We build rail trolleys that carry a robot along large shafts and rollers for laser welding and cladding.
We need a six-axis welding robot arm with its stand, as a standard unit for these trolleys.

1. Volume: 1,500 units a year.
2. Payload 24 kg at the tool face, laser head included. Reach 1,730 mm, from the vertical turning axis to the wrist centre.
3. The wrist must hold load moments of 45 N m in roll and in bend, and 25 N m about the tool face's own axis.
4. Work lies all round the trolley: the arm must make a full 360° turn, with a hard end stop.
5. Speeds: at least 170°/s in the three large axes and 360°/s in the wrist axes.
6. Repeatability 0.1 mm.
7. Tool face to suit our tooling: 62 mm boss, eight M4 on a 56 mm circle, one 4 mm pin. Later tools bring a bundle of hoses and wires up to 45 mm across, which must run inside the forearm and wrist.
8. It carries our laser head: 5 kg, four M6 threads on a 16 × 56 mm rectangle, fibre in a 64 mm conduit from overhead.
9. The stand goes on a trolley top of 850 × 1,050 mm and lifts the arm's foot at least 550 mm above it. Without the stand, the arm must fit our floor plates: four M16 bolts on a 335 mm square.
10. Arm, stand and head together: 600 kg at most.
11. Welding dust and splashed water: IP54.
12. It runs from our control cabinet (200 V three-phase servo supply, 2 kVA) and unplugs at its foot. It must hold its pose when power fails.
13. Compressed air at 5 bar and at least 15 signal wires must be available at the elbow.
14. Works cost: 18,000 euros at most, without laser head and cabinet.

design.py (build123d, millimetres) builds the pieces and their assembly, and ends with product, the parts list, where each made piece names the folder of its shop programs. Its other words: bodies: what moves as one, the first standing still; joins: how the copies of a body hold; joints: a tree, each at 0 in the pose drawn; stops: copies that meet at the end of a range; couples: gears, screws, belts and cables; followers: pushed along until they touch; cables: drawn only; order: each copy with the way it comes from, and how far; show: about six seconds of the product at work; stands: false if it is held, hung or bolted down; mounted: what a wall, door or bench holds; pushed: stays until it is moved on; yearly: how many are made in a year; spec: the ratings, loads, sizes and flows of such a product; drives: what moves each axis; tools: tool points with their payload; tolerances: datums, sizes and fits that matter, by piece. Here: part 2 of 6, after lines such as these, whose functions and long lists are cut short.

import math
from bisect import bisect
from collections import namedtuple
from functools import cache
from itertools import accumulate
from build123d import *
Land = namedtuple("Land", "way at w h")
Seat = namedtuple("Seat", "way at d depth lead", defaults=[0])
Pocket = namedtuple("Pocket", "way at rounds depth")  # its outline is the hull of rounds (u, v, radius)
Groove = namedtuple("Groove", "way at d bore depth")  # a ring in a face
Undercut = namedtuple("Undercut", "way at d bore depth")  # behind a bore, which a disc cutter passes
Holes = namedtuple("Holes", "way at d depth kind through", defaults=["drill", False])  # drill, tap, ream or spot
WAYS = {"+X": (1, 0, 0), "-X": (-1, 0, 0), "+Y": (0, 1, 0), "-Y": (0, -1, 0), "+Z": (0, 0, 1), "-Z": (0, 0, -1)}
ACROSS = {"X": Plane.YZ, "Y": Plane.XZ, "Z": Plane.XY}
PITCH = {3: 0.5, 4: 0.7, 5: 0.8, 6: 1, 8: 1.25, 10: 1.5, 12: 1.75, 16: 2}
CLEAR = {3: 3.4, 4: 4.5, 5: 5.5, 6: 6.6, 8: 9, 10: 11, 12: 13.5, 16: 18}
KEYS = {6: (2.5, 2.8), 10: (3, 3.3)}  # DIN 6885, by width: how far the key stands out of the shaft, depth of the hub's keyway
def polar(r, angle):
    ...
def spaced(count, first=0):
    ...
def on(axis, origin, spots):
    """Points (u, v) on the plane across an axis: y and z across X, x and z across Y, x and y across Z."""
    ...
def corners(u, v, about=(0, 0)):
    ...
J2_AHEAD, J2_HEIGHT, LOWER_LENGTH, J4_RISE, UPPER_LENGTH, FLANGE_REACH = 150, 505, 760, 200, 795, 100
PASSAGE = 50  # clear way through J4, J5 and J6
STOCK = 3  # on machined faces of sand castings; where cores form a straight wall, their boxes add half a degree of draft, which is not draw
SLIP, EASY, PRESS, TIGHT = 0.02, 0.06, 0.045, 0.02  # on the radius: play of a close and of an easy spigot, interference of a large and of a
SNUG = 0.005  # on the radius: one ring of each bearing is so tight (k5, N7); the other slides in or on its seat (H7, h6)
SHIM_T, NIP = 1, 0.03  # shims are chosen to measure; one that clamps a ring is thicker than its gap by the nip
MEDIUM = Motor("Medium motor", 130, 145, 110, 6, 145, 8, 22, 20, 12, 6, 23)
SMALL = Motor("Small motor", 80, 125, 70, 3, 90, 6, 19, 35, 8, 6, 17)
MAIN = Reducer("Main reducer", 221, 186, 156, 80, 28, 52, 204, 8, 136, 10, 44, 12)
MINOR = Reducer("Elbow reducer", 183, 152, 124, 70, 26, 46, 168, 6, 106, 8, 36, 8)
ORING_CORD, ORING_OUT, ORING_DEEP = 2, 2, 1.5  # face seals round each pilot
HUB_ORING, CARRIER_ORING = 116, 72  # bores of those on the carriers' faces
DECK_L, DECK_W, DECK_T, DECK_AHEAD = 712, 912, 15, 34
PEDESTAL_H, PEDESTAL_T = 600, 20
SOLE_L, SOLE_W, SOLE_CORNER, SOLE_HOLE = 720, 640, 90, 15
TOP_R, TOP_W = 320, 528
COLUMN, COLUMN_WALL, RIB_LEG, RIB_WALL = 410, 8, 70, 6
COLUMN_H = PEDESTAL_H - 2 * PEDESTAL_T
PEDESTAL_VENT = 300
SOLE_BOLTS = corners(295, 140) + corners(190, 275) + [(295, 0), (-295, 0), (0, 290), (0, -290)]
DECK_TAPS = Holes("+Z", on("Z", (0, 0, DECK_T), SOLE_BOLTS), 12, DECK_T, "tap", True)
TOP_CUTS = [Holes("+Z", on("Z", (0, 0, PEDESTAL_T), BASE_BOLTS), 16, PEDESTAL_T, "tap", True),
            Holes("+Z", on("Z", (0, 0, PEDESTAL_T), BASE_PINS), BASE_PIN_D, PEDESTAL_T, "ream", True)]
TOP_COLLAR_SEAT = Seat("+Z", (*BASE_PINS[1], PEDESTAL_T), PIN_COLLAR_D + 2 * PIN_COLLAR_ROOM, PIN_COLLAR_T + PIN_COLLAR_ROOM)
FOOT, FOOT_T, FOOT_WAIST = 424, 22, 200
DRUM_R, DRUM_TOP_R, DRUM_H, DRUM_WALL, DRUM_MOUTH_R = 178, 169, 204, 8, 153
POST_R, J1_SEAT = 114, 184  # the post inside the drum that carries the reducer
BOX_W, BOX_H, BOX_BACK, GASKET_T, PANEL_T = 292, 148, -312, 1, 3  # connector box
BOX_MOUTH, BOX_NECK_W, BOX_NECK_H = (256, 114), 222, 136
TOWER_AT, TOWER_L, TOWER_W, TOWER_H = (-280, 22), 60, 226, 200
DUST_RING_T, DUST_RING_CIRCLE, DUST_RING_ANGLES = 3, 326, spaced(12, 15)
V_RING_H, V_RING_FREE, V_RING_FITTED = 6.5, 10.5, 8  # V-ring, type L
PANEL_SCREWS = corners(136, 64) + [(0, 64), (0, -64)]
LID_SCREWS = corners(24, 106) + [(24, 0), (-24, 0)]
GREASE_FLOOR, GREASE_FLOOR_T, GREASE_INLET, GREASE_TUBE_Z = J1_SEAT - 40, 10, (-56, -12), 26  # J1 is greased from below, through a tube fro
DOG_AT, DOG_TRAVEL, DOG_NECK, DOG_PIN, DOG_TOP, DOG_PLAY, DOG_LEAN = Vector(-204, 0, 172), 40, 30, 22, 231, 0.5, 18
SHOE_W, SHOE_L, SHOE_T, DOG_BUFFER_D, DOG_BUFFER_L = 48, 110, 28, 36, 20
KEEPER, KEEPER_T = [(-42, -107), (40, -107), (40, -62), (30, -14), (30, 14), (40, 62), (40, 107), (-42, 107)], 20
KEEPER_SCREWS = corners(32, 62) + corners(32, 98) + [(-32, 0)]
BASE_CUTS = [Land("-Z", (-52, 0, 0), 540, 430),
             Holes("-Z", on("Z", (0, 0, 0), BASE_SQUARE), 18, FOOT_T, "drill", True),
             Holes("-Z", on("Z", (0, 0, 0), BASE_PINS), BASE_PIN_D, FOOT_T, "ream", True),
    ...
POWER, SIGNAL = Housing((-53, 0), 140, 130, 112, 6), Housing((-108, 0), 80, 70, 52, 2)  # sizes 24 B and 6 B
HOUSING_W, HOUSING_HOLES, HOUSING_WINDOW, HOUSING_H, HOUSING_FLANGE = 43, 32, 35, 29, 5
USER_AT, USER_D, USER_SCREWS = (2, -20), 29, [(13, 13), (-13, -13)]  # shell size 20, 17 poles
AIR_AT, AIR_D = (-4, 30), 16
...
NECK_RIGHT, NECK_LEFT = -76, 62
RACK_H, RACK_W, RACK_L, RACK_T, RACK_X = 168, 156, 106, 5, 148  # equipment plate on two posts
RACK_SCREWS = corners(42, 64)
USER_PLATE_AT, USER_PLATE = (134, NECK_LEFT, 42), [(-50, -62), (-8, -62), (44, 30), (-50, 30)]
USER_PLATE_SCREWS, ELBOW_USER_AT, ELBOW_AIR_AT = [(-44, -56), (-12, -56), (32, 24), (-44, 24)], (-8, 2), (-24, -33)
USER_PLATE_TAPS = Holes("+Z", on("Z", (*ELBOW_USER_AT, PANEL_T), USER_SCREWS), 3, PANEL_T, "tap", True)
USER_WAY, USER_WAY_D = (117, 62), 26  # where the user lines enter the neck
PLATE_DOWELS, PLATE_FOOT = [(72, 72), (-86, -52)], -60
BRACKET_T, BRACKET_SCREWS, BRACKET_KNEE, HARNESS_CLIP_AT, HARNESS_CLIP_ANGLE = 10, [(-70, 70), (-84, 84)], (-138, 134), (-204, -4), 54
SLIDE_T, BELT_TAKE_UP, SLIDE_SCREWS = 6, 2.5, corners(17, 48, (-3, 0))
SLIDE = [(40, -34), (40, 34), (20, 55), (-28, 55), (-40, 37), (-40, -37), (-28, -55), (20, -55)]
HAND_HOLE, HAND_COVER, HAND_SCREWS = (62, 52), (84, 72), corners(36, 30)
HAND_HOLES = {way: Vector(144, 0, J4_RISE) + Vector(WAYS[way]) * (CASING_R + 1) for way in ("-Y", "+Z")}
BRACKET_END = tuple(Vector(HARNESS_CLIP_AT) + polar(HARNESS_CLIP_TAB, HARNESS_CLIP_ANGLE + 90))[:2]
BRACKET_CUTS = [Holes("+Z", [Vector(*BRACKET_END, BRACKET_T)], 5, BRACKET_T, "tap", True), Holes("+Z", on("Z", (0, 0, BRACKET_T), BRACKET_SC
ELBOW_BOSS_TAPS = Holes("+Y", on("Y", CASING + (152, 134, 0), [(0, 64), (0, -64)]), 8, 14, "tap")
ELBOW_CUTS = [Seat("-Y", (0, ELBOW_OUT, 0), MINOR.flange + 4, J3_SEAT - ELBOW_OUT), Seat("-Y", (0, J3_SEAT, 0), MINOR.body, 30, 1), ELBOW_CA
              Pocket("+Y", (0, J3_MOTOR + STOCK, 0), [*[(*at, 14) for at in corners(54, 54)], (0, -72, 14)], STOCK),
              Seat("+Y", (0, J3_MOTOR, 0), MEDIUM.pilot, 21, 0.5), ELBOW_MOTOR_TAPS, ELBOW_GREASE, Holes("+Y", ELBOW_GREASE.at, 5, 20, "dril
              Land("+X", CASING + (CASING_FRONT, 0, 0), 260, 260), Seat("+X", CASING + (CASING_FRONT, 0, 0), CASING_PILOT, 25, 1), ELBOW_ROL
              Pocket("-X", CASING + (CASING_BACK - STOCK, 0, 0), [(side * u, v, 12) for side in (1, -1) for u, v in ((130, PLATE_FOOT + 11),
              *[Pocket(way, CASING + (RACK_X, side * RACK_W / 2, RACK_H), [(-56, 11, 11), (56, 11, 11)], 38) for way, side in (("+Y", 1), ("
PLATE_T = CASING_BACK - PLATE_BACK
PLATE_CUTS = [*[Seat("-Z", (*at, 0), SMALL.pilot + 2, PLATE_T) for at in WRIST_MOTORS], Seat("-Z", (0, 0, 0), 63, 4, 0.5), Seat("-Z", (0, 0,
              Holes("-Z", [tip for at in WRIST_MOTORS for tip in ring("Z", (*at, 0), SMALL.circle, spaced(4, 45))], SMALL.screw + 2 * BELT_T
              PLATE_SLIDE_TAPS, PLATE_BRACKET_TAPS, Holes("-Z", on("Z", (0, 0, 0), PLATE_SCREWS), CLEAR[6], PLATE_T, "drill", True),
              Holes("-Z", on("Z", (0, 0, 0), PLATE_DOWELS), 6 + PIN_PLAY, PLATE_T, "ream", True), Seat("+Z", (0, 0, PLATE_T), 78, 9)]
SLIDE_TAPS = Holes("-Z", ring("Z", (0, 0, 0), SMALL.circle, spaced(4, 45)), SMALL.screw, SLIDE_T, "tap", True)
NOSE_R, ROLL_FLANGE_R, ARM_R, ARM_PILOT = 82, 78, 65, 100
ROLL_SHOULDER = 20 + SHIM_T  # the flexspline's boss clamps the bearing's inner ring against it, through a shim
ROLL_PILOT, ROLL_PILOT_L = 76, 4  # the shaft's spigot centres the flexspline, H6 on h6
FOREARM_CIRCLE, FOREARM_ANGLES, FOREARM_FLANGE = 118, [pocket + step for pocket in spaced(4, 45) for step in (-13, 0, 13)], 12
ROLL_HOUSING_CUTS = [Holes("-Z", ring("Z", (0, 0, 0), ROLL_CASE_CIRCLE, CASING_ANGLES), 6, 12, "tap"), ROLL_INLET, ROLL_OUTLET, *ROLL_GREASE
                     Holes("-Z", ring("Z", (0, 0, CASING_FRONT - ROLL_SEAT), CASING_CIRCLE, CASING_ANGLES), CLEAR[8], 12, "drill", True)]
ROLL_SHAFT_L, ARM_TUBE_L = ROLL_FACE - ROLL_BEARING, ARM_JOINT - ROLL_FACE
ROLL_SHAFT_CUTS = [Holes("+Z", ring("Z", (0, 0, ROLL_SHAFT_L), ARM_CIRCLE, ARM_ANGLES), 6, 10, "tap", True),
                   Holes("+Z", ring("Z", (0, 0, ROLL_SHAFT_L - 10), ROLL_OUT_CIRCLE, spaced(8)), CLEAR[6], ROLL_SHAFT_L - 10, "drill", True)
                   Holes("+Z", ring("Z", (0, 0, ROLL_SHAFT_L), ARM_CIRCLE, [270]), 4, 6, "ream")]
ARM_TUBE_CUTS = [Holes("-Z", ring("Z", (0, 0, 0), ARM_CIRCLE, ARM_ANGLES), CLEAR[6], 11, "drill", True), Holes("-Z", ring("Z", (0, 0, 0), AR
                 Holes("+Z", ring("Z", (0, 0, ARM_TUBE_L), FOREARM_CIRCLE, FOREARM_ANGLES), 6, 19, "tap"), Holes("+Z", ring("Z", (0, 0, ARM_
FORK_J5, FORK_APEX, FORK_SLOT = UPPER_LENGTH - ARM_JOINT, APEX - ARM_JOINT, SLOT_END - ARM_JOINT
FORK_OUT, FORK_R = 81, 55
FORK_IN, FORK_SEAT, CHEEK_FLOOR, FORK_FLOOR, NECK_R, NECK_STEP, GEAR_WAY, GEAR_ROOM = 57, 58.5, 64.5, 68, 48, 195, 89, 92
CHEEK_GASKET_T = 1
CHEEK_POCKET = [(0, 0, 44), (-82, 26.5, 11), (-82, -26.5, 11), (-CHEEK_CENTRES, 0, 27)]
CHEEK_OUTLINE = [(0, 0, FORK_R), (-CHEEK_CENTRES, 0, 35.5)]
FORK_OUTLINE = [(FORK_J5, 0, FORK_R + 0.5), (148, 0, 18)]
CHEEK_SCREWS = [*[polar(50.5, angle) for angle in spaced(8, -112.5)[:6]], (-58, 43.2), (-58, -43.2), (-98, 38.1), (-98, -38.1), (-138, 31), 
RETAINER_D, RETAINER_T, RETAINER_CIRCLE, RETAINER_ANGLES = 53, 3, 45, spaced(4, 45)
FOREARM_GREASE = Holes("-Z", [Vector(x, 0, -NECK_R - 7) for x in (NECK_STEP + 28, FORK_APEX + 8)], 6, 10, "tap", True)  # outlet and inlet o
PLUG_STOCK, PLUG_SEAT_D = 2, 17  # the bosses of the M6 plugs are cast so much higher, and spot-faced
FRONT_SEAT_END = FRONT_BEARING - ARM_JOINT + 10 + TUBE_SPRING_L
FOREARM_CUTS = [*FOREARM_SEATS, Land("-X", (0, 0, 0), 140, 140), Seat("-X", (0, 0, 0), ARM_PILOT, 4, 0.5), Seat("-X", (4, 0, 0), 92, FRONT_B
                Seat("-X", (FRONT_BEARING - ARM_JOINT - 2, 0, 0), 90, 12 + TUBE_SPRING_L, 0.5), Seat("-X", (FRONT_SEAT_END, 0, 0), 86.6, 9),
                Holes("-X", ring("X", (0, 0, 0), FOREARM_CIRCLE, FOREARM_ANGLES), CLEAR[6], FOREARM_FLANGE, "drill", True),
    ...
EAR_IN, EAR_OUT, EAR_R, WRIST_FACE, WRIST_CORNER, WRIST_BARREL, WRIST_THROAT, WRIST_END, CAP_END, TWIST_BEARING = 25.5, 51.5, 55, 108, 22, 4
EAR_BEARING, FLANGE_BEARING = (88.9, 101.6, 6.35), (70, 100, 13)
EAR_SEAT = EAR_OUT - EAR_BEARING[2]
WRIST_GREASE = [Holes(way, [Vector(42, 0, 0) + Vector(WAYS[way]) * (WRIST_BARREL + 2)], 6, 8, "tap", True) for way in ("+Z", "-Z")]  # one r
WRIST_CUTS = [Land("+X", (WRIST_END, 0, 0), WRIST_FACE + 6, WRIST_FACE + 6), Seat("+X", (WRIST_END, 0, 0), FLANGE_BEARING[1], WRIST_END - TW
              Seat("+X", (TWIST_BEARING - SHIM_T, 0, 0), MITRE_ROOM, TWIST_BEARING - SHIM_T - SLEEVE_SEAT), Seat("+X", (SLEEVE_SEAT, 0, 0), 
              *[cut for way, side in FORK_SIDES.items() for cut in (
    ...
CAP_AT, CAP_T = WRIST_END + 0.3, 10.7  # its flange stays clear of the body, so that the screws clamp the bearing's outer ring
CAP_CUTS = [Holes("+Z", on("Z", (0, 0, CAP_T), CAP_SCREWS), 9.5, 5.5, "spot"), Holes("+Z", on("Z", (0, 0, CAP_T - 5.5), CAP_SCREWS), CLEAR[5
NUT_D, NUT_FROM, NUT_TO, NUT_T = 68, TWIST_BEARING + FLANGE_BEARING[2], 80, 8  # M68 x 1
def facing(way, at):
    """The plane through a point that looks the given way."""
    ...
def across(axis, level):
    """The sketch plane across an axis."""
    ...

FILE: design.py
def hull(rounds):
    """The face that a band round the circles (u, v, radius) encloses."""
    steps = [max(rounds, key=lambda c: c[0] * math.cos(a) + c[1] * math.sin(a) + c[2]) for a in (math.radians(k + 0.5) for k in range(360))]
    rim = [c for k, c in enumerate(steps) if c != steps[k - 1]]
    pairs = list(zip(rim, rim[1:] + rim[:1]))
    turns = [math.degrees(math.atan2(b[1] - a[1], b[0] - a[0]) - math.acos((a[2] - b[2]) / math.dist(a[:2], b[:2]))) for a, b in pairs]
    touch = lambda c, angle: Vector(c[:2]) + polar(c[2], angle)
    edges = []
    for k, (a, b) in enumerate(pairs):
        sweep_angle = (turns[k] - turns[k - 1]) % 360
        edges += [Edge.make_three_point_arc(touch(a, turns[k - 1]), touch(a, turns[k] - sweep_angle / 2), touch(a, turns[k])), Edge.make_line(touch(a, turns[k]), touch(b, turns[k]))]
    return Face(Wire(edges))


def outline(points, radius=0):
    """A polygon with rounded corners."""
    with BuildSketch() as sketch:
        Polygon(*points, align=None)
        if radius:
            fillet(sketch.vertices(), radius)
    return sketch.face()


def oblong(w, h, radius, about=(0, 0)):
    return outline(corners(w / 2, h / 2, about), radius)


def waisted(w, h, radius):
    """An oblong whose sides lean in from its middle, for draft."""
    top = w / 2 - h / 2 * math.tan(math.radians(1.5))
    with BuildSketch() as sketch:
        Polygon((w / 2, 0), (top, h / 2), (-top, h / 2), (-w / 2, 0), (-top, -h / 2), (top, -h / 2), align=None)
        fillet([corner for corner in sketch.vertices() if abs(corner.Y) > 1], radius)
    return sketch.face()


def disc(radius, about=(0, 0)):
    return Face(Wire.make_circle(radius, Plane((*about, 0))))


def slab(axis, face, low, high, edge=0):
    """A face extruded along an axis from low to high, the edges of both ends rounded."""
    way = Vector(WAYS["+" + axis])
    with BuildPart() as part:
        extrude(across(axis, low) * face, amount=high - low, dir=way)
        if edge:
            ends = part.faces().sort_by(Axis((0, 0, 0), way))
            fillet(ends[0].edges() + ends[-1].edges(), edge)
    return part.part


def parted(face, height, draft=1.5):
    """A face extruded up and down from the parting at z = 0, with draft."""
    with BuildPart() as part:
        extrude(face, amount=height, both=True, taper=draft)
    return part.part


def broken(profile, size=0.5, sharp=()):
    """A profile (r, z), given anticlockwise, with a lead-in chamfer on each square outside corner."""
    points = []
    for before, here, after in zip(profile[-1:] + profile[:-1], profile, profile[1:] + profile[:1]):
        a, b = Vector(before) - Vector(here), Vector(after) - Vector(here)
        if here[0] and here not in sharp and abs(a.dot(b)) < 1e-6 and a.cross(b).Z < 0 and min(a.length, b.length) > 2.2 * size and abs(a.X * a.Y) < 1e-6:
            points += [tuple(Vector(here) + side.normalized() * size)[:2] for side in (a, b)]
        else:
            points.append(here)
    return points


def turned(profile, radius=0, plane=Plane.XY):
    """A profile (r, z) revolved about a plane's z."""
    with BuildPart() as part:
        revolve(plane * (Plane.XZ * outline(profile, radius)), Axis(plane.origin, plane.z_dir))
    return part.part


def core_depth(holes):
    """How deep the drill's full diameter goes."""
    return holes.depth + (0 if holes.through else 2 * PITCH[holes.d] if holes.kind == "tap" else 1 if holes.kind == "ream" else 0)


def removed(cut):
    """The metal that a machined feature takes away."""
    way = Vector(WAYS[cut.way])
    if isinstance(cut, Land):
        return [Solid.extrude(facing(cut.way, cut.at) * Face.make_rect(cut.w, cut.h), way * 3 * STOCK)]
    if isinstance(cut, Pocket):
        return [Solid.extrude(Pos(cut.at) * (ACROSS[cut.way[1]] * hull(cut.rounds)), way * -cut.depth)]
    r = cut.d / 2
    if isinstance(cut, (Groove, Undercut)):
        inner = cut.bore / 2 * isinstance(cut, Groove)
        return [turned([(inner, 0), (inner, -cut.depth), (r, -cut.depth), (r, 0)], plane=facing(cut.way, cut.at))]
    if isinstance(cut, Seat):
        mouth = [(r, -cut.lead), (r + cut.lead, 0)] if cut.lead else [(r, 0)]
        return [turned([(0, 0), (0, -cut.depth), (r, -cut.depth), *mouth], plane=facing(cut.way, cut.at))]
    core, deep = r - (PITCH[cut.d] / 2 if cut.kind == "tap" else 0.1), core_depth(cut)
    floor = [(core, -deep), (core, -cut.depth)] if deep > cut.depth else []
    hole = turned([(0, 0), (0, -deep), *floor, (r, -cut.depth), (r, 0)])
    return [facing(cut.way, at) * hole for at in cut.at]


def machine(cuts):
    """Cuts faces, seats, pockets and holes from the part that is being built."""
    add([solid for cut in cuts for solid in removed(cut)], mode=Mode.SUBTRACT)


def pierced(face, thickness, holes=(), windows=(), cuts=()):
    """A flat piece: its outline, round holes [(diameter, places)], windows, and holes that are drilled afterwards."""
    with BuildPart() as part:
        with BuildSketch():
            add(face)
            for d, spots in holes:
                with Locations(*spots):
                    Circle(d / 2, mode=Mode.SUBTRACT)
            for window in windows:
                add(window, mode=Mode.SUBTRACT)
        extrude(amount=thickness)
        if cuts:
            machine(cuts)
    return part.part


def section(x, y0, y1, z0, z1, n):
    """The outline across a sculpted link at x. n: 2 an ellipse, 6 nearly square. Both halves lean in from the middle, for draft."""
    y, half, mid, edges = (y0 + y1) / 2, (y1 - y0) / 2, (z0 + z1) / 2, []
    for high in (z1 - mid, z0 - mid):
        lean = min(math.tan(math.radians(1.5)) * abs(high), 0.6 * half)
        turns = [k * math.pi / 400 for k in range(401)]
        rise = [abs(math.sin(t)) ** (2 / n) if 0 < k < 400 else 0 for k, t in enumerate(turns)]
        fine = [Vector(x, y + (half - lean * r) * math.copysign(abs(math.cos(t)) ** (2 / n), math.cos(t)), mid + high * r) for t, r in zip(turns, rise)]
        run = [0, *accumulate((b - a).length for a, b in zip(fine, fine[1:]))]
        spots = [(bisect(run, s := run[-1] * k / 12) - 1, s) for k in range(1, 12)]
        points = [fine[0], *(fine[i] + (fine[i + 1] - fine[i]) * ((s - run[i]) / (run[i + 1] - run[i])) for i, s in spots), fine[-1]]
        ways = [Vector(0, -lean, way * high).normalized() * (run[-1] / 12) for way in (1, -1)]
        edges.append(Edge.make_spline(points, ways, parameters=list(range(13)), scale=False))
    return Wire(edges)


def rounded(row, depth):
    """Rows that close an end as a barrel about z."""
    x, y0, y1, z0, z1, n = row
    y, mid, out = (y0 + y1) / 2, (z0 + z1) / 2, []
    for f in (0.12, 0.2, 0.3, 0.4, 0.5, 0.6, 0.7, 0.8, 0.87, 0.93, 0.97, 0.99, 1):
        high = (z1 - mid) * (1 - (1 - f) ** 4 * 1.3)
        out.append((x + depth * (1 - math.sqrt(1 - f * f)), y + (y0 - y) * f, y + (y1 - y) * f, mid - high, mid + high, n))
    return out


def even(rows):
    """Rows at even steps, on curves that pass through the given ones without overshoot."""
    steps = [math.hypot(b[0] - a[0], max(abs(v - u) for u, v in zip(a[1:5], b[1:5]))) for a, b in zip(rows, rows[1:])]
    rates = [[(v - u) / h for u, v in zip(a, b)] for a, b, h in zip(rows, rows[1:], steps)]
    slopes = [rates[0], *([2 * p * q / (p + q) if p * q > 0 else 0 for p, q in zip(a, b)] for a, b in zip(rates, rates[1:])), rates[-1]]
    out, count = [], min(max(round(sum(steps) / 25), 20), 40)
    for i in range(count):
        s, k = i * sum(steps) / (count - 1), 0
        while k < len(steps) - 1 and s > steps[k]:
            s, k = s - steps[k], k + 1
        t, h = s / steps[k], steps[k]
        out.append([(1 + 2 * t) * (1 - t) ** 2 * a + t * (1 - t) ** 2 * h * p + t * t * (3 - 2 * t) * b + t * t * (t - 1) * h * q for a, b, p, q in zip(rows[k], rows[k + 1], slopes[k], slopes[k + 1])])
    return out


def sculpted(rows, plane, start, end):
    """A smooth solid along a plane's x through rows (x, y0, y1, z0, z1, n), closed by a barrel of the given radius at each end."""
    return Solid.make_loft([plane * section(*row) for row in even([*rounded(rows[0], start), *rows[1:-1], *rounded(rows[-1], -end)[::-1]])])


def sculpted_room(rows, plane, wall):
    """The room inside such a solid, cut square at both ends."""
    slope = lambda k, i: (rows[min(k + 1, len(rows) - 1)][i] - rows[max(k - 1, 0)][i]) / (rows[min(k + 1, len(rows) - 1)][0] - rows[max(k - 1, 0)][0])
    inside = [(row[0], *(row[i] + wall * math.hypot(1, slope(k, i)) * (1 if i % 2 else -1) for i in range(1, 5)), row[5]) for k, row in enumerate(rows)]
    return Solid.make_loft([plane * section(*row) for row in even(inside)])


def half_gap(module, teeth, radius, play):
    """Half the angle between two involute teeth of 20 degrees at a radius, in radians."""
    pitch_r = module * teeth / 2
    roll = lambda r: math.tan(a := math.acos(min(pitch_r * math.cos(math.radians(20)) / r, 1))) - a
    return (math.pi * module / 2 + play) / (2 * pitch_r) + roll(radius) - roll(pitch_r)


def bevel_reach(gear):
    """From the apex to the heel."""
    return gear.module * math.hypot(gear.teeth, gear.mate) / 2


def bevel_point(gear, height, inward=0):
    """(r, z) from the apex of a point above the pitch cone at the heel, moved inward along its ray."""
    cone, reach = math.atan2(gear.teeth, gear.mate), bevel_reach(gear)
    share = 1 - inward / reach
    return share * (reach * math.sin(cone) + height * math.cos(cone)), share * (reach * math.cos(cone) - height * math.sin(cone))


def bevel_rim(gear):
    """The toothed rim's profile: under the toe, the toe's tip, the heel's tip, under the heel."""
    under, tip = (gear.shift - BEVEL_ROOT) * gear.module - 0.4, (gear.shift + BEVEL_TIP) * gear.module
    return [bevel_point(gear, under, gear.face), bevel_point(gear, tip, gear.face), bevel_point(gear, tip), bevel_point(gear, under)]


def bevel_flank(gear):
    """Half a gap on the back cone: (height over the pitch cone, half width), from root to tip."""
    pitch_r = bevel_reach(gear) * gear.teeth / gear.mate
    heights = (-BEVEL_ROOT, -0.7, -0.45, -0.2, 0, 0.2, 0.4, 0.6, BEVEL_TIP + 0.05, BEVEL_TIP + 0.35)
    play = gear.play - 2 * gear.shift * gear.module * math.tan(math.radians(20))
    radii = [pitch_r + gear.module * (gear.shift + share) for share in heights]
    flank = [polar(r, math.degrees(half_gap(gear.module, 2 * pitch_r / gear.module, r, play))) for r in radii]
    return [(along - pitch_r, aside) for along, aside in flank]


def bevel_gaps(gear, first=0):
    """The gaps of a straight bevel gear, the first of them at an angle from +x."""
    flank, reach = bevel_flank(gear), bevel_reach(gear)
    rim = flank + [(h, -w) for h, w in flank[::-1]]
    ends = [Wire.make_polygon([(bevel_point(gear, h, inward)[0], w * (1 - inward / reach), bevel_point(gear, h, inward)[1]) for h, w in rim]) for inward in (-0.5, gear.face + 1.2)]
    gap = Solid.make_loft(ends, ruled=True)
    return [Rot(0, 0, angle) * gap for angle in spaced(gear.teeth, first)]


def pulley_tip(belt, large):
    return belt_lay(belt)[large] - belt.land


def groove_angles(belt, large):
    return spaced(belt.large if large else belt.small, belt_lay(belt)[4 + large])


def pulley_grooves(belt, large, low, high):
    floor = pulley_tip(belt, large) - belt.deep + belt.groove / 2
    groove = slab("Z", hull([(floor, 0, belt.groove / 2), (floor + belt.deep, 0, belt.groove / 2)]), low, high)
    return [Rot(0, 0, angle) * groove for angle in groove_angles(belt, large)]


def set_screw_taps(bore, hub, high, ways):
    return [Holes(way, [Vector(WAYS[way]) * hub / 2 + (0, 0, high)], 4, (hub - bore) / 2 + 0.5, "tap", True) for way in ways]


def dog_holes(bore, outside, high, d, kind):
    """Four holes through the wall of a drive tube or of a pulley."""
    return [Holes(way, [Vector(WAYS[way]) * outside / 2 + (0, 0, high)], d, (outside - bore) / 2 + 0.5, kind, True) for way in ("+X", "+Y", "-X", "-Y")]


def keyway_reach(motor):
    return motor.shaft / 2 + KEYS[motor.key][1]


def keyway(motor, low, high, play=0):
    """DIN 6885 keyway on +x in a hub on a motor's shaft."""
    return Solid.make_box(keyway_reach(motor), motor.key + play, high - low, Plane((0, -(motor.key + play) / 2, low)))


# ================================================================ pedestal
def make_deck():
    return pierced(oblong(DECK_L, DECK_W, 5, (DECK_AHEAD, 0)), DECK_T, [(PEDESTAL_VENT, [(0, 0)])], cuts=[DECK_TAPS])


def make_pedestal_sole():
    with BuildSketch() as sole:
        Rectangle(SOLE_L, SOLE_W)
        chamfer(sole.vertices(), SOLE_CORNER)
    return pierced(sole.face(), PEDESTAL_T, [(PEDESTAL_VENT, [(0, 0)]), (SOLE_HOLE, SOLE_BOLTS)])


def make_pedestal_column():
    with BuildPart() as column:
        with BuildSketch():
            RectangleRounded(COLUMN, COLUMN, 2 * COLUMN_WALL)
            RectangleRounded(COLUMN - 2 * COLUMN_WALL, COLUMN - 2 * COLUMN_WALL, COLUMN_WALL, mode=Mode.SUBTRACT)
        extrude(amount=COLUMN_H)
    return column.part


def make_pedestal_rib():
    with BuildPart() as rib:
        with BuildSketch():
            Polygon((0, 0), (RIB_LEG, 0), (RIB_LEG, RIB_WALL), (RIB_WALL, RIB_WALL), (RIB_WALL, RIB_LEG), (0, RIB_LEG), align=None)
        extrude(amount=COLUMN_H)
    return rib.part


def make_pedestal_top():
    with BuildSketch() as top:
        Circle(TOP_R)
        Rectangle(2 * TOP_R + 10, TOP_W, mode=Mode.INTERSECT)
    return pierced(top.face(), PEDESTAL_T, [(PEDESTAL_VENT, [(0, 0)])], cuts=[*TOP_CUTS, TOP_COLLAR_SEAT])


# ================================================================ base
@cache
def base_skin():
    with BuildPart() as base:
        with BuildSketch(Plane.XY.offset(-STOCK)) as foot:  # four bolt pads with a waist between them
            Rectangle(FOOT, FOOT)
            with PolarLocations(FOOT_WAIST, 4):
                Polygon((0, -60), (24, -140), (24, 140), (0, 60), align=None, mode=Mode.SUBTRACT)
            fillet(foot.vertices(), 36)
        extrude(amount=FOOT_T + STOCK, taper=2)
        fillet(base.edges().group_by(Axis.Z)[-1], 4)
        add(turned([(0, 0), (DRUM_R + 5, 0), (DRUM_R + 5, FOOT_T - 1), (DRUM_R, FOOT_T + 6), (DRUM_TOP_R, DRUM_H + STOCK), (0, DRUM_H + STOCK)]))
        rib = Solid.make_loft([(Pos(0, 0, z) * oblong(reach - 150, wide, 4, ((reach + 150) / 2, 0))).outer_wire() for z, reach, wide in ((10, 204, 22), (160, 194, 16), (184, 166, 15))], ruled=True)
        with PolarLocations(0, 4, 45):
            add(rib)
        for length, wide, high, about in ((100, BOX_NECK_W, BOX_NECK_H, (-186, 0)), (98, BOX_W + 2, BOX_H, (BOX_BACK + 40, 0))):  # neck and connector box
            block = Solid.extrude_taper(Pos(0, 0, -STOCK) * oblong(length, wide, 6, about), (0, 0, high + STOCK), 1)
            add(block.fillet(3, block.edges().group_by(Axis.Z)[-1]))
        extrude(Pos(0, 0, BOX_H - 5) * oblong(TOWER_L + 2, TOWER_W + 2, 6, TOWER_AT), amount=TOWER_H + STOCK - BOX_H + 5, taper=1)
        extrude(Pos(0, 0, BOX_NECK_H - 4) * oblong(92, BOX_NECK_W - 6, 6, (DOG_AT.X - 2, 0)), amount=DOG_AT.Z + STOCK - BOX_NECK_H + 4, taper=1)  # block for the stop dog
        split(bisect_by=Plane.YZ.offset(BOX_BACK))  # a core leaves the gasket's face upright
    return base.part


@cache
def base_rooms():
    """The harness trough with the connector box and board well; the hollow under the post; the reducer's grease room."""
    with BuildPart() as trough:
        add(turned([(POST_R, 10), (DRUM_R - DRUM_WALL, 10), (DRUM_TOP_R - DRUM_WALL + 1, DRUM_H - 30), (DRUM_MOUTH_R, DRUM_H - 18), (DRUM_MOUTH_R, DRUM_H + 30), (POST_R, DRUM_H + 30)], 5))
        add(slab("Z", disc(POST_R + 10), J1_SEAT + STOCK, DRUM_H + 30))
        add(slab("X", oblong(BOX_NECK_W - 22, BOX_NECK_H - 20, 12, (0, BOX_NECK_H / 2 + 2)), BOX_BACK + 40, -135))
        add(slab("X", oblong(*BOX_MOUTH, 8, (0, BOX_H / 2)), BOX_BACK - 30, BOX_BACK + 30))
        add(slab("X", oblong(BOX_W - 18, BOX_H - 16, 8, (0, BOX_H / 2)), BOX_BACK + 15, BOX_BACK + 80, 4))
        add(slab("Z", oblong(TOWER_L - 22, TOWER_W - 26, 8, TOWER_AT), BOX_H - 20, TOWER_H + 30))
    under = slab("Z", disc(POST_R - 9), -30, GREASE_FLOOR - GREASE_FLOOR_T, 10)
    grease = slab("Z", disc(MAIN.body / 2 - STOCK), GREASE_FLOOR, J1_SEAT + 20, 4)
    dog = slab("Z", oblong(SHOE_W - 2 * STOCK, SHOE_L + 2 * (DOG_TRAVEL - STOCK), 9, (DOG_AT.X, 0)), DOG_AT.Z - SHOE_T + STOCK, DOG_AT.Z + 20)
    return [trough.part, under, grease, dog]


def make_base():
    with BuildPart() as base:
        add(base_skin())
        add(base_rooms(), mode=Mode.SUBTRACT)
        machine(BASE_CUTS)
    return base.part


def make_dust_ring():
    return pierced(disc(DRUM_TOP_R + 1), DUST_RING_T, [(2 * SKIRT_R + 3, [(0, 0)]), (CLEAR[5], [polar(DUST_RING_CIRCLE / 2, angle) for angle in DUST_RING_ANGLES])])


def make_swivel_seal():
    """V-ring on the turret's skirt; its lip runs on the dust ring. Drawn free."""
    tip = V_RING_FITTED - V_RING_FREE
    return turned([(SKIRT_R + u, v) for u, v in ((-0.3, 3), (1.5, 2.2), (4.6, tip), (5.4, tip + 0.7), (2.4, 3.4), (V_RING_H, 3.4), (V_RING_H, V_RING_FITTED), (-0.3, V_RING_FITTED))])


DOG_L = DOG_TOP - DOG_AT.Z + SHOE_T + DOG_PLAY
DOG_PROFILE = broken([(0, 0), (DOG_NECK / 2 + TIGHT, 0), (DOG_NECK / 2 + TIGHT, DOG_L - DOG_BUFFER_L), (DOG_PIN / 2, DOG_L - DOG_BUFFER_L), (DOG_PIN / 2, DOG_L), (0, DOG_L)])
SHOE_BORE = Seat("+Z", (0, 0, SHOE_T), DOG_NECK, SHOE_T, 1)


def make_stop_dog():
    return turned(DOG_PROFILE)


def shoe_outline():
    return oblong(SHOE_W, SHOE_L, 12)


def make_dog_shoe():
    return pierced(shoe_outline(), SHOE_T, cuts=[SHOE_BORE])


KEEPER_HOLES = Holes("+Z", on("Z", (0, 0, KEEPER_T), KEEPER_SCREWS), CLEAR[8], KEEPER_T, "drill", True)


def make_dog_keeper():
    """Its slot leaves the dog room to bend."""
    slot = hull([(0, side * (DOG_TRAVEL + DOG_LEAN), DOG_NECK / 2 + DOG_PLAY) for side in (1, -1)])
    return pierced(outline(KEEPER, 6), KEEPER_T, windows=[slot], cuts=[KEEPER_HOLES])


def make_panel_gasket():
    return pierced(oblong(BOX_W - 4, BOX_H - 4, 4), GASKET_T, [(CLEAR[5], PANEL_SCREWS)], [oblong(*BOX_MOUTH, 8)])


def make_connector_plate():
    windows = [*[oblong(HOUSING_WINDOW, size.window, 2, size.at) for size in (POWER, SIGNAL)],
               oblong(BATTERY[0] + 6, BATTERY[1] + 6, 3, BATTERY_AT), oblong(40, 30, 3, BLANK_AT)]
    return pierced(oblong(BOX_W - 4, BOX_H - 4, 4), PANEL_T, [(CLEAR[5], PANEL_SCREWS), (CLEAR[4], RELIEF_SCREWS), (USER_D + 0.5, [USER_AT]), (AIR_D + 0.5, [AIR_AT]),
                                                               (GREASE_D + 0.5, [GREASE_AT])], windows, PANEL_CUTS)

def make_battery_hatch():
    return pierced(outline(HATCH, 3), COVER_T, [(CLEAR[3], HATCH_SCREWS + BATTERY_SCREWS)])


def make_blanking_plate():
    return pierced(oblong(*BLANK, 3, BLANK_AT), COVER_T, [(CLEAR[3], BLANK_SCREWS)])


def make_board_lid():
    return pierced(oblong(TOWER_L, TOWER_W, 5), PANEL_T, [(CLEAR[4], LID_SCREWS), (CLEAR[3], BOARD_SCREWS)])


def make_backup_board():
    """Feeds the six encoders from the controller's 5.5 V, and their turn counters from the battery, on a line of its own."""
    return pierced(oblong(BOARD_W, BOARD_L, 0), BOARD_T, [(3.2, BOARD_SCREWS)])


# ================================================================ turret
HUB_PROFILE = broken([(MAIN.carrier / 2, 0), (HUB_D / 2 - EASY, 0), (HUB_D / 2 - EASY, HUB_T), (MEDIUM.pilot / 2, HUB_T), (MEDIUM.pilot / 2, HUB_RECESS + ORING_DEEP),
                      (HUB_ORING / 2 + ORING_CORD, HUB_RECESS + ORING_DEEP), (HUB_ORING / 2 + ORING_CORD, HUB_RECESS), (MAIN.carrier / 2, HUB_RECESS)])


def make_turret_hub():
    with BuildPart() as hub:
        add(turned(HUB_PROFILE))
        machine(HUB_CUTS)
        add([Rot(0, 0, HUB_VENT_ANGLE) * hole for cut in HUB_VENT for hole in removed(cut)], mode=Mode.SUBTRACT)
    return hub.part


def duct_outline(inset, radius):
    with BuildSketch() as duct:
        Circle(DUCT_R - 1.5 * inset)
        add([disc(DUCT_IN_R + inset, (8, -9)), disc(111 + inset)], mode=Mode.SUBTRACT)
        Polygon(polar(inset, (DUCT_FROM + DUCT_TO) / 2), *[polar(400, angle) for angle in (DUCT_FROM + inset / 6, 165, 220, DUCT_TO - inset / 6)], align=None, mode=Mode.INTERSECT)
        fillet(duct.vertices(), radius)
    return duct.face()


def turret_side(inset):
    """The upright seen along J2: the barrel, its back slope, and the front that falls back to the disc."""
    with BuildSketch() as side:
        add(hull([(J2_AHEAD, J2_HEIGHT, BARREL_R - inset), (165, 335, 40 - inset), (-42, 282, 30 - inset)]))
        add(outline([(-70 + inset, DISC_LOW + 4), (200 - inset, DISC_LOW + 4), (200 - inset, 340), (-40 + inset, 340)]))
    return side.face()


def pad_horn():
    return slab("Y", outline(PAD_HORN, 4), PAD_HORN_END, WEB_OUT + 4 - PAD_AT[1], 3)


@cache
def turret_skin():
    centre = (J2_AHEAD, J2_HEIGHT)
    with BuildPart() as hood:  # wraps the top and front of the barrel and widens toward the disc
        extrude(across("Y", WEB_OUT) * turret_side(0), amount=200, dir=(0, 1, 0))
        add(slab("X", outline([(-120, 200), (106, 200), (92, 398), (0, 508), (-6, 700), (-120, 700)], 12), -100, 320), mode=Mode.INTERSECT)
        add(slab("Y", turret_side(HOOD_WALL), WEB_IN, 120), mode=Mode.SUBTRACT)
        add(slab("Z", outline([(-120, WEB_IN), (72, WEB_IN), (104, 10), (104, 140), (-120, 140)], 8), 200, 700), mode=Mode.SUBTRACT)
    with BuildPart() as post:  # of the backward stop
        add(slab("Z", disc(REAR_PAD_D / 2 + 1, tuple(REAR_PAD_AT)[:2]), DISC_TOP - 4, REAR_PAD_AT.Z + REAR_PAD_L))
        split(bisect_by=Plane(REAR_PAD_SEAT), keep=Keep.BOTTOM)
    with BuildPart() as turret:
        with BuildSketch(Plane.XY.offset(DISC_LOW)):  # the disc, its lifting wing and the stop shelf
            Circle(DISC_R)
            add(oblong(204, 212, 14, (102, 6)))
            add(outline([(186, 90), (150, 196), (76, 204), (40, 150)], 16))
            add(oblong(70, 130, 12, (PAD_AT[0] - 6, PAD_AT[1] + 20)))
        extrude(amount=DISC_TOP - DISC_LOW)
        fillet(turret.edges().group_by(Axis.Z)[-1], 4)
        add(hood.part)
        with BuildSketch(Plane((183, 88, DISC_TOP - 2), (-1, 2, 0), (2, 1, 0))):  # the hood runs out along the wing
            with BuildLine():
                Polyline((100, 4), (100, 0), (0, 0), (0, 96), (6, 96))
                RadiusArc((6, 96), (100, 4), -104)
            make_face()
        extrude(amount=HOOD_WALL / 2, both=True)
        add(slab("Z", duct_outline(0, 12), DISC_LOW, DUCT_TOP))
        add(tube(2 * SKIRT_R - 14, 2 * (SKIRT_R + STOCK), SKIRT_LOW, DISC_LOW + 2))
        add(turned([(0, DISC_LOW + 2), (134, DISC_LOW + 2), (120, HUB_TOP + 24), (0, HUB_TOP + 24)]))
        add(slab("Y", disc(BARREL_R + 2, centre), J2_SEAT - 2, WEB_IN - 4, 3))
        add(slab("Y", disc(112, centre), WEB_OUT + 2, -67, 4))
        add(slab("Y", oblong(J2_BOSS, J2_BOSS, 11, centre), WEB_OUT + 4, J2_MOTOR + STOCK))
        add(slab("Y", outline([(84, DISC_TOP - 2), (96, DISC_TOP - 2), (96, 430), (84, 430)]), WEB_OUT + 4, 30))  # rib under the motor boss
        add(slab("Z", hull([(J2_AHEAD, 22, 13), (J2_AHEAD, -70, 13)]), J2_HEIGHT, TURRET_GREASE.at[0].Z, 2))
        add(slab("X", outline([(-84, 570), (24, 570), (8, 652), (-84, 638)], 5), J2_AHEAD - 34, J2_AHEAD - 20, 2))
        for x, y in ((J2_AHEAD + 24, -40), (J2_AHEAD - 12, -26)):  # lugs for the sling and the zero mark
            add(slab("Y", hull([(x, J2_HEIGHT + BARREL_R + 6, 15), (x, J2_HEIGHT + BARREL_R + 40, 11)]), y, y + 16, 3))
        add(slab("Y", oblong(36, 72, 5, (J2_AHEAD + 86, J2_HEIGHT + 118)), WEB_OUT + 7, -54, 3))  # block for the lower arm's shipping bracket
        add(slab("X", oblong(28, 36, 8, (0, DISC_LOW - 6)), 186, 222, 4))  # swivel stop lug
        add(Pos(*PAD_AT, DISC_TOP) * pad_horn())
        add(post.part)
        add(slab("Z", hull([(*at, 15) for at in EYE_BOLTS]), DISC_TOP - 6, EYE_PAD_TOP, 2))  # pad for the lifting eyes
        add(slab("X", oblong(44, 66, 8, (-56, 300)), 192, 232, 6))  # shipping bracket boss
    return turret.part


@cache
def turret_rooms():
    """The cable duct with its way up from the base; the J1 motor's opening."""
    with BuildPart() as duct:
        add(slab("Z", duct_outline(8, 8), DUCT_FLOOR, DUCT_TOP + 10))
        with BuildSketch(Plane.XY.offset(DISC_LOW - 2)):
            SlotArc(Edge.make_circle(SLOT_R, start_angle=SLOT_FROM, end_angle=SLOT_TO), SLOT_W)
        extrude(amount=DUCT_TOP - DISC_LOW + 12)
    seat = MAIN.body / 2 - STOCK
    gear_room = turned([(0, -110), (seat, -110), (seat, -83), (76, -83), (76, -74), (54, -74), (54, -62), (73, -50), (73, 0), (54, 12), (54, 50), (0, 50)], plane=facing("+Y", SHOULDER))
    return [duct.part, slab("Z", oblong(154, 154, 48), DISC_LOW - 5, HUB_TOP + 30), slab("Z", disc(HUB_D / 2 - STOCK), DISC_LOW - 5, HUB_TOP - STOCK), gear_room]


def make_turret():
    with BuildPart() as turret:
        add(turret_skin())
        add(turret_rooms(), mode=Mode.SUBTRACT)
        machine(TURRET_CUTS)
        add([REAR_PAD_SEAT * hole for hole in removed(TURRET_REAR_PAD_TAP)], mode=Mode.SUBTRACT)
    return turret.part


def make_duct_cover():
    return pierced(duct_outline(0, 12), COVER_T, [(CLEAR[5], DUCT_SCREWS), (GROMMET_D, [HOSE_FOOT, LEAD_HOLE])])


def make_slot_liner():
    """Slit polyurethane bush that keeps the leads off the slot's edges, under the loop clamp."""
    arc = Edge.make_circle(SLOT_R, start_angle=SLOT_FROM, end_angle=SLOT_TO)
    with BuildPart() as liner:
        with BuildSketch(Plane.XY.offset(DISC_LOW - 1)):
            SlotArc(arc, SLOT_W + 0.2)
            SlotArc(arc, SLOT_W - 2, mode=Mode.SUBTRACT)
        extrude(amount=DUCT_FLOOR - DISC_LOW + 1)
    return liner.part


def make_rear_stop_pad():
    """Buffer with a stud."""
    return turned([*shank(8, 15), (REAR_PAD_D / 2, 0), (REAR_PAD_D / 2, REAR_PAD_L - 1), (REAR_PAD_D / 2 - 1, REAR_PAD_L), (0, REAR_PAD_L)])


def make_stop_pad():
    """Urethane cap over the turret's horn, with two tapped inserts; the lower arm meets it 3 degrees past J2's forward limit."""
    with BuildPart() as pad:
        add(slab("Y", outline([(-36, 0), (28, 0), (28, 58), (20, 66), (-36, 56)], 3), -44, 56, 2))
        add(pad_horn(), mode=Mode.SUBTRACT)
        machine([Holes("-Z", on("Z", (0, 0, 0), PAD_SCREWS), 6, 13, "tap")])
    return pad.part


# ================================================================ lower arm
@cache
def lower_arm_skin():
    rail = outline([(-190, 60), (-206, 60), (RAIL_TOP - STOCK, RAIL_FROM), (RAIL_TOP - STOCK, RAIL_TO), (-186, 700), (-170, 700), (-205, 540), (-205, 300)])
    with BuildPart() as arm:
        add(sculpted(LOWER_ROWS, Plane.ZX, *LOWER_ENDS))
        add(slab("Y", disc(131), -168, J2_SEAT - 5, 5))
        add(slab("Y", disc(95, (0, LOWER_LENGTH)), -150, J3_OUT + 5, 6))
        add(slab("X", rail, CHANNEL_X - CHANNEL_W / 2 - RAIL_T, CHANNEL_X + CHANNEL_W / 2 + RAIL_T))
        add(slab("Y", oblong(44, 40, 6, (24, 176)), -130, WEB_OUT - 2, 4))  # shipping lug
        add(slab("Y", disc(BUFFER_D / 2 + 1, (0, BUFFER_AT.Z)), -165, BUFFER_SEAT + 2, 2))
        add(turned([(0, 0), (BUFFER_POST / 2 + 3, 0), (BUFFER_POST / 2 + 2, BUFFER_L), (0, BUFFER_L)], plane=facing("+Y", BUFFER_AT)))
    return arm.part


@cache
def lower_arm_rooms():
    """The hollow with its windows, the hose channel, and the dishes at both ends."""
    with BuildPart() as hollow:
        add(sculpted_room(LOWER_ROOM, Plane.ZX, LOWER_WALL))
        add(slab("Z", oblong(CHANNEL_W + 2 * LOWER_WALL, 100, 14, (CHANNEL_X, CHANNEL_FLOOR + LOWER_WALL - 50)), 100, 720), mode=Mode.SUBTRACT)
        add([slab("Y", disc(125), -260, -90), slab("Y", disc(88, (0, LOWER_LENGTH)), -260, -90)], mode=Mode.SUBTRACT)  # the two hubs
        for x, z, d in LOWER_WINDOWS:
            add(slab("Y", disc(d / 2, (x, z)), -195, -100))
    channel = slab("Z", oblong(CHANNEL_W, 100, 8, (CHANNEL_X, CHANNEL_FLOOR - 50)), 40, 720)
    cup = slab("Y", disc(117), J2_OUT + 5, -90, 4)
    dishes = [turned([(0, 0), (r, 0), (r + 6, 6), (r + 14, 90), (0, 90)], plane=facing("-Y", at - (0, 2, 0))) for r, at in zip((92, 64), LOWER_GREASE.at)]
    return [hollow.part, channel, cup, *dishes]


def make_lower_arm():
    with BuildPart() as arm:
        add(lower_arm_skin())
        for room in lower_arm_rooms():
            add(room, mode=Mode.SUBTRACT)
        machine(LOWER_CUTS)
    return arm.part


def make_elbow_buffer():
    return tube(BUFFER_POST - 0.6, BUFFER_D, 0, BUFFER_L, 1)


@cache
def make_hose_clamp():
    """Split rubber block round the harness, squeezed in the channel by the cover."""
    deep, r = CHANNEL_FLOOR - RAIL_TOP, HOSE_D / 2
    with BuildPart() as clamp:
        add([slab("Z", oblong(CHANNEL_W + 0.4, deep + 0.4, 8, (0, deep / 2)), -24, 0), slab("Z", oblong(CHANNEL_W, deep + 6, 8, (0, deep / 2 + 3)), 0, 8)])
        add(turned([(0, -24), (r, -24), (r, 0), (r + 1, 4), (r + 3, 8), (0, 8)], plane=Plane((0, deep / 2, 0))), mode=Mode.SUBTRACT)
    return clamp.part


def make_arm_cover():
    return pierced(oblong(CHANNEL_W + 2 * RAIL_T, RAIL_TO - RAIL_FROM, 6), COVER_T, [(CLEAR[5], ARM_COVER_SCREWS)])


# ================================================================ elbow
@cache
def elbow_housing_skin():
    with BuildPart() as elbow:
        add(slab("Y", hull([(0, 0, ELBOW_R), (112, 96, 24), (120, 20, 24)]), ELBOW_OUT, J3_MOTOR + STOCK, 7))
        add(slab("Y", outline(NECK, 8), NECK_RIGHT, NECK_LEFT, 5))
        add(slab("X", disc(CASING_R, (0, J4_RISE)), CASING_BACK - STOCK, CASING_FRONT + STOCK, 2))
        for side in (1, -1):  # posts of the equipment plate
            add(slab("Z", oblong(RACK_L - 4, 36, 6, (RACK_X, side * (RACK_W / 2 - 19))), J4_RISE + 90, J4_RISE + RACK_H + STOCK))
        for angle in (15, 91):  # lugs that meet the buffer 2 degrees past J3's limits
            add(slab("Y", hull([(*polar(BUFFER_R + 4, angle), 13), (*polar(ELBOW_R + 6, angle), 12)]), BUFFER_SEAT + 2, -60, 3))
            add(slab("Y", hull([(*polar(BUFFER_R + 3, angle), 13), (*polar(ELBOW_R - 14, angle), 28)]), ELBOW_OUT + 1, -44, 3))
        for way, at in HAND_HOLES.items():
            extrude(facing(way, at) * oblong(HAND_COVER[0] + 4, HAND_COVER[1] + 12, 6), amount=22, dir=-Vector(WAYS[way]))
        add(slab("Y", hull([(*polar(90, -58), 24), (*polar(140, -58), 10)]), -50, -32, 3))  # zero mark fin
        add([slab("Y", oblong(36, 34, 6, (at.X, at.Z)), 90, at.Y, 3) for at in ELBOW_BOSS_TAPS.at])  # bosses for a cable bracket
    return elbow.part


@cache
def elbow_housing_rooms():
    """The dry belt room with its hand holes and the opening for the wrist motors, the neck behind the user plate, and the J3 reducer's room."""
    with BuildPart() as belts:
        add(slab("X", disc(CASING_R - CASING_WALL, (0, J4_RISE)), CASING_BACK + 16, CASING_FRONT - 24, 4))
        add(slab("X", disc(CASING_PILOT / 2 - STOCK, (0, J4_RISE)), CASING_FRONT - 30, CASING_FRONT + 10))
        for u, v in WRIST_MOTORS:
            add(slab("X", hull([(0, J4_RISE, 55), (u, J4_RISE + v, 35.5)]), CASING_BACK - 10, CASING_BACK + 46))
        for way, at in HAND_HOLES.items():
            extrude(facing(way, at) * oblong(*HAND_HOLE, 12), amount=20, both=True)
    with BuildPart() as neck:
        add(slab("Y", outline([(86, -34), (122, -34), (178, 64), (86, 64)], 8), 4, NECK_LEFT - 13))
        add(slab("Y", outline([(104, -30), (123, -30), (178, 64), (104, 64)], 6), NECK_RIGHT + 9, 10))
        add(slab("Y", hull([(USER_PLATE_AT[0] + u, USER_PLATE_AT[2] + v, r) for (u, v), r in ((ELBOW_USER_AT, 21), (ELBOW_AIR_AT, 14))]), 20, NECK_LEFT + 10))
        add(slab("Y", disc(USER_WAY_D / 2, USER_WAY), ELBOW_OUT - 10, -40))
    steps = [(MINOR.flange / 2 - 1, ELBOW_OUT - 10, J3_SEAT - STOCK), (MINOR.body / 2 - STOCK, J3_SEAT - STOCK, J3_SEAT + 30 - STOCK), (MEDIUM.pilot / 2 - STOCK, J3_SEAT + 30 - STOCK, 10)]
    reducer_room = turned([(0, ELBOW_OUT - 10), *[(r, y) for r, *ends in steps for y in ends], (0, 10)], plane=facing("+Y", (0, 0, 0)))
    return [belts.part, neck.part, reducer_room]


def make_elbow_housing():
    with BuildPart() as elbow:
        add(elbow_housing_skin())
        add(elbow_housing_rooms(), mode=Mode.SUBTRACT)
        machine(ELBOW_CUTS)
    return elbow.part


def make_equipment_plate():
    return pierced(oblong(RACK_L, RACK_W, 4), RACK_T, [(CLEAR[6], RACK_SCREWS)], [oblong(32, 48, 3, (RACK_L / 2, 0))])


def make_user_plate():
    return pierced(outline(USER_PLATE, 5), PANEL_T, [(CLEAR[4], USER_PLATE_SCREWS), (USER_D + 0.5, [ELBOW_USER_AT]), (AIR_D + 0.5, [ELBOW_AIR_AT])], cuts=[USER_PLATE_TAPS])


def motor_plate_outline():
    with BuildSketch() as plate:
        Circle(CASING_R)
        Polygon((-140, PLATE_FOOT), (140, PLATE_FOOT), (140, 140), (-140, 140), align=None, mode=Mode.INTERSECT)
    return plate.face()


def make_motor_plate():
    with BuildPart() as plate:
        extrude(motor_plate_outline(), amount=PLATE_T)
        machine(PLATE_CUTS)
    return plate.part


@cache
def make_motor_slide():
    slots = [hull([(u + side * BELT_TAKE_UP, v, CLEAR[5] / 2) for side in (1, -1)]) for u, v in SLIDE_SCREWS]
    return pierced(outline(SLIDE, 4), SLIDE_T, [(SMALL.pilot + 0.3, [(0, 0)])], slots, [SLIDE_TAPS])


@cache
def make_belt_cover():
    return pierced(oblong(*HAND_COVER, 5), COVER_T, [(CLEAR[4], HAND_SCREWS)])


def make_harness_bracket():
    path = [*BRACKET_SCREWS, BRACKET_KNEE, BRACKET_END]
    with BuildSketch() as bracket:
        add([hull([(*a, 10), (*b, 10)]) for a, b in zip(path, path[1:])])
    return pierced(bracket.face(), BRACKET_T, cuts=BRACKET_CUTS)


@cache
def make_harness_clip():
    """P-clip; the harness runs along x."""
    r = HOSE_D / 2 + 0.5
    with BuildPart() as clip:
        add([slab("X", disc(r + 1.4, (0, r + 1.5)), -7, 7), slab("Z", oblong(14, HARNESS_CLIP_TAB + 8, 0, (0, -HARNESS_CLIP_TAB / 2 - 4)), 0, 2)])
        add(slab("X", disc(r, (0, r + 1.5)), -8, 8), mode=Mode.SUBTRACT)
        machine([Holes("+Z", [Vector(0, -HARNESS_CLIP_TAB, 2)], CLEAR[5], 2)])
    return clip.part


NOSE_L, RING_BACK = NOSE_END - ROLL_SEAT, CASING_FRONT - ROLL_SEAT
ROLL_HOUSING_PROFILE = broken([(75, 0), (CASING_PILOT / 2 - EASY, 0), (CASING_PILOT / 2 - EASY, RING_BACK), (CASING_R, RING_BACK), (CASING_R, RING_BACK + 10), (CASING_R - 2, RING_BACK + 12),
                               (98, RING_BACK + 12), (NOSE_R + 6, RING_BACK + 20), (NOSE_R + 6, NOSE_L), (70, NOSE_L),
                               (70, NOSE_L - 12), (67, NOSE_L - 12), (67, NOSE_L - 18), (75, NOSE_L - 18)])


@cache
def roll_housing_skin():
    with BuildPart() as housing:
        add(turned([(0, -STOCK), (102, -STOCK), (104, RING_BACK - STOCK), (CASING_R + 2.5, RING_BACK - STOCK), (CASING_R + STOCK, RING_BACK + 6), (CASING_R + 2.5, RING_BACK + 14), (99, RING_BACK + 14),
                    (NOSE_R + 7, RING_BACK + 22), (NOSE_R + 3, RING_BACK + 25), (NOSE_R + 1, RING_BACK + 29), (NOSE_R, NOSE_L - 3), (NOSE_R - 6, NOSE_L + STOCK), (0, NOSE_L + STOCK)]))
        extrude(Pos(0, 0, RING_BACK + 14) * oblong(36, 14, 3, (0, NOSE_R - 2.5)), amount=34, taper=1.5)  # pad for the zero mark
        extrude(Pos(0, 0, RING_BACK + 14) * oblong(14, 22, 3, (NOSE_R - 1.5, 0)), amount=47, taper=1.5)  # pad for the mastering gauge
        extrude(Pos(0, 0, RING_BACK + 14) * oblong(18, 14, 3, (0, 1.5 - NOSE_R)), amount=44, taper=1.5)  # boss of the grease outlet
    return housing.part


def make_roll_housing():
    with BuildPart() as housing:
        add(roll_housing_skin())
        add(turned(ROLL_HOUSING_PROFILE), mode=Mode.INTERSECT)
        machine(ROLL_HOUSING_CUTS)
    return housing.part


# ================================================================ upper arm
ROLL_SHAFT_PROFILE = broken([(36, -ROLL_PILOT_L), (ROLL_PILOT / 2 - SLIP / 2, -ROLL_PILOT_L), (ROLL_PILOT / 2 - SLIP / 2, 0), (50 + SNUG, 0), (50 + SNUG, ROLL_SHOULDER), (55, ROLL_SHOULDER), (55, ROLL_SHAFT_L - 10),
                             (ROLL_FLANGE_R, ROLL_SHAFT_L - 10), (ROLL_FLANGE_R, ROLL_SHAFT_L), (ARM_PILOT / 2, ROLL_SHAFT_L), (ARM_PILOT / 2, ROLL_SHAFT_L - 10), (36, ROLL_SHAFT_L - 10)])
ARM_TUBE_PROFILE = broken([(42, -3), (ARM_PILOT / 2 - 2 * SLIP, -3), (ARM_PILOT / 2 - 2 * SLIP, 0), (ROLL_FLANGE_R, 0), (ROLL_FLANGE_R, 11), (ARM_R, 11), (ARM_R, ARM_TUBE_L),
                           (ARM_PILOT / 2 - 2 * SLIP, ARM_TUBE_L), (ARM_PILOT / 2 - 2 * SLIP, ARM_TUBE_L + 3), (46, ARM_TUBE_L + 3), (46, 19), (45, 18),
                           (45, REAR_BEARING - ROLL_FACE - SHIM_T), (42, REAR_BEARING - ROLL_FACE - SHIM_T)])


def make_roll_shaft():
    with BuildPart() as shaft:
        add(turned(ROLL_SHAFT_PROFILE))
        machine(ROLL_SHAFT_CUTS)
    return shaft.part


def make_arm_tube():
    with BuildPart() as tube:
        add(turned(ARM_TUBE_PROFILE))
        machine(ARM_TUBE_CUTS)
    return tube.part


@cache
def forearm_skin():
    with BuildPart() as cheeks:
        add(slab("Y", hull(FORK_OUTLINE), -FORK_OUT - 6, FORK_OUT + 6))
        add(parted(outline([(126, -36), (240, -FORK_OUT - STOCK), (480, -FORK_OUT - STOCK), (480, FORK_OUT + STOCK), (240, FORK_OUT + STOCK), (126, 36)]), 60), mode=Mode.INTERSECT)
    with BuildPart() as forearm:
        with BuildSketch():  # cone, step and neck
            with BuildLine():
                Polyline((FOREARM_FLANGE + 6, ARM_R + 1), (-STOCK, ARM_R), (-STOCK, 0), (FORK_SLOT + 30, 0), (FORK_SLOT + 30, NECK_R - 4), (FORK_SLOT - 8, NECK_R + 2.5), (NECK_STEP + 8, NECK_R + 2.5), (NECK_STEP, NECK_R + 0.5))
                Spline((FOREARM_FLANGE + 6, ARM_R + 1), (100, 58), (NECK_STEP, NECK_R + 0.5), tangents=((1, 0), (1, -0.03)))
            make_face()
        revolve(axis=Axis.X)
        add(cheeks.part)
        add(Solid.make_loft([(across("X", x) * waisted(wide + high / 15, 2 * high, 4)).outer_wire() for x, wide, high in ((20, 16, ARM_R - 1), (NECK_STEP, 44, NECK_R + 5), (NECK_STEP + 14, 40, NECK_R - 5))], ruled=True))  # spine
        add([turned([(0, -10), (10, -10), (7.6, PLUG_STOCK), (0, PLUG_STOCK)], plane=facing("-Z", at)) for at in FOREARM_GREASE.at])
    return forearm.part

@cache
def forearm_rooms():
    """The way of the drive tubes with the room of the bevel gears, the fork's gap, and four pockets, each for three screws."""
    bore = [(42, -10), (42, FRONT_SEAT_END + 5), (GEAR_WAY / 2, FRONT_SEAT_END + 8), (GEAR_WAY / 2, NECK_STEP + 10), (GEAR_ROOM / 2, NECK_STEP + 18), (GEAR_ROOM / 2, FORK_SLOT - 12),
            (GEAR_ROOM / 2 - 4, FORK_SLOT - 6), (COLLAR_D / 2 - 2, FORK_SLOT - 6), (COLLAR_D / 2 - 2, FORK_SLOT + 5)]
    with BuildSketch() as pocket:
        Polygon(polar(48, -22), polar(84, -19), polar(84, 19), polar(48, 22), align=None)
        Circle(FOREARM_CIRCLE / 2 - 8, mode=Mode.SUBTRACT)
        fillet(pocket.vertices(), 5)
    with BuildPart() as pockets:
        with BuildSketch(across("X", FOREARM_FLANGE + STOCK)):
            with PolarLocations(0, 4, 45):
                add(pocket.sketch)
        extrude(amount=NECK_STEP - 45)
    with BuildPart() as way:
        add(turned([(0, -10), *bore, (0, FORK_SLOT + 5)], plane=Plane.YZ))
        add([slab("Y", disc(RETAINER_D / 2, (FORK_APEX, 0)), *sorted((side * GEAR_WAY / 2, side * FORK_IN))) for side in (1, -1)], mode=Mode.SUBTRACT)  # pads under the pinions' bearings
    return [way.part, slab("Z", oblong(200, 2 * FORK_IN, 4, (FORK_SLOT + 100, 0)), -70, 70), *pockets.solids()]


def make_forearm():
    with BuildPart() as forearm:
        add(forearm_skin())
        add(forearm_rooms(), mode=Mode.SUBTRACT)
        machine(FOREARM_CUTS)
    return forearm.part


def make_cheek_gasket():
    return pierced(hull(CHEEK_OUTLINE), CHEEK_GASKET_T, [(CLEAR[3], CHEEK_SCREWS)], [hull(CHEEK_POCKET)])


def make_cheek_cover():
    return pierced(hull(CHEEK_OUTLINE), COVER_T, [(CLEAR[3], CHEEK_SCREWS)])


# ================================================================ wrist
@cache
def wrist_body_skin():
    ear = [(EAR_R - 8.5, EAR_IN + 6), (EAR_R, EAR_SEAT - 4), (EAR_R, EAR_OUT + 6), (0, EAR_OUT + 6)]
    with BuildPart() as wrist:
        add(turned([*[(r, -y) for r, y in ear[::-1]], *ear], plane=facing("+Y", (0, 0, 0))))
        add(turned([(0, 10), (WRIST_BARREL, 10), (WRIST_BARREL, 50), (WRIST_BARREL + 4, 55), (0, 55)], plane=Plane.YZ))
        add(slab("X", waisted(WRIST_FACE + 1, WRIST_FACE, WRIST_CORNER), 40, 90) & parted(oblong(60, 140, 0, (81, 0)), 60))
        add([turned([(0, -8), (9, -8), (6.5, PLUG_STOCK), (0, PLUG_STOCK)], plane=facing(port.way, port.at[0])) for port in WRIST_GREASE])
        add(parted(oblong(2 * (WRIST_END + STOCK), 2 * (EAR_OUT + STOCK) + 1, 0), 60), mode=Mode.INTERSECT)
    return wrist.part


@cache
def wrist_body_rooms():
    """The passage, and the gap between the ears in which the tool's lines bend."""
    return [slab("X", disc(PASSAGE / 2), 10, WRIST_END + 10), slab("Z", oblong(100, 2 * EAR_IN, 3, (WRIST_THROAT - 50, 0)), -70, 70)]


def make_wrist_body():
    with BuildPart() as wrist:
        add(wrist_body_skin())
        add(wrist_body_rooms(), mode=Mode.SUBTRACT)
        machine(WRIST_CUTS)
    return wrist.part


CAP_PROFILE = broken([(r, x - CAP_AT) for r, x in ((45.5, NUT_FROM), (FLANGE_BEARING[1] / 2 - EASY, NUT_FROM), (FLANGE_BEARING[1] / 2 - EASY, CAP_AT), (68, CAP_AT), (68, CAP_AT + CAP_T), (42, CAP_AT + CAP_T),
                                                   (42, CAP_END), (36, CAP_END), (36, CAP_END - 6), (33, CAP_END - 6), (33, NUT_TO + 2), (45.5, NUT_TO + 2))], 0.4)


def make_wrist_cap():
    with BuildPart() as cap:
        add(turned(CAP_PROFILE))
        add(slab("Z", oblong(WRIST_FACE, WRIST_FACE, WRIST_CORNER), -10, 20), mode=Mode.INTERSECT)
        machine(CAP_CUTS)
    return cap.part


SLEEVE_R = GUIDE_D / 2 - SLIP
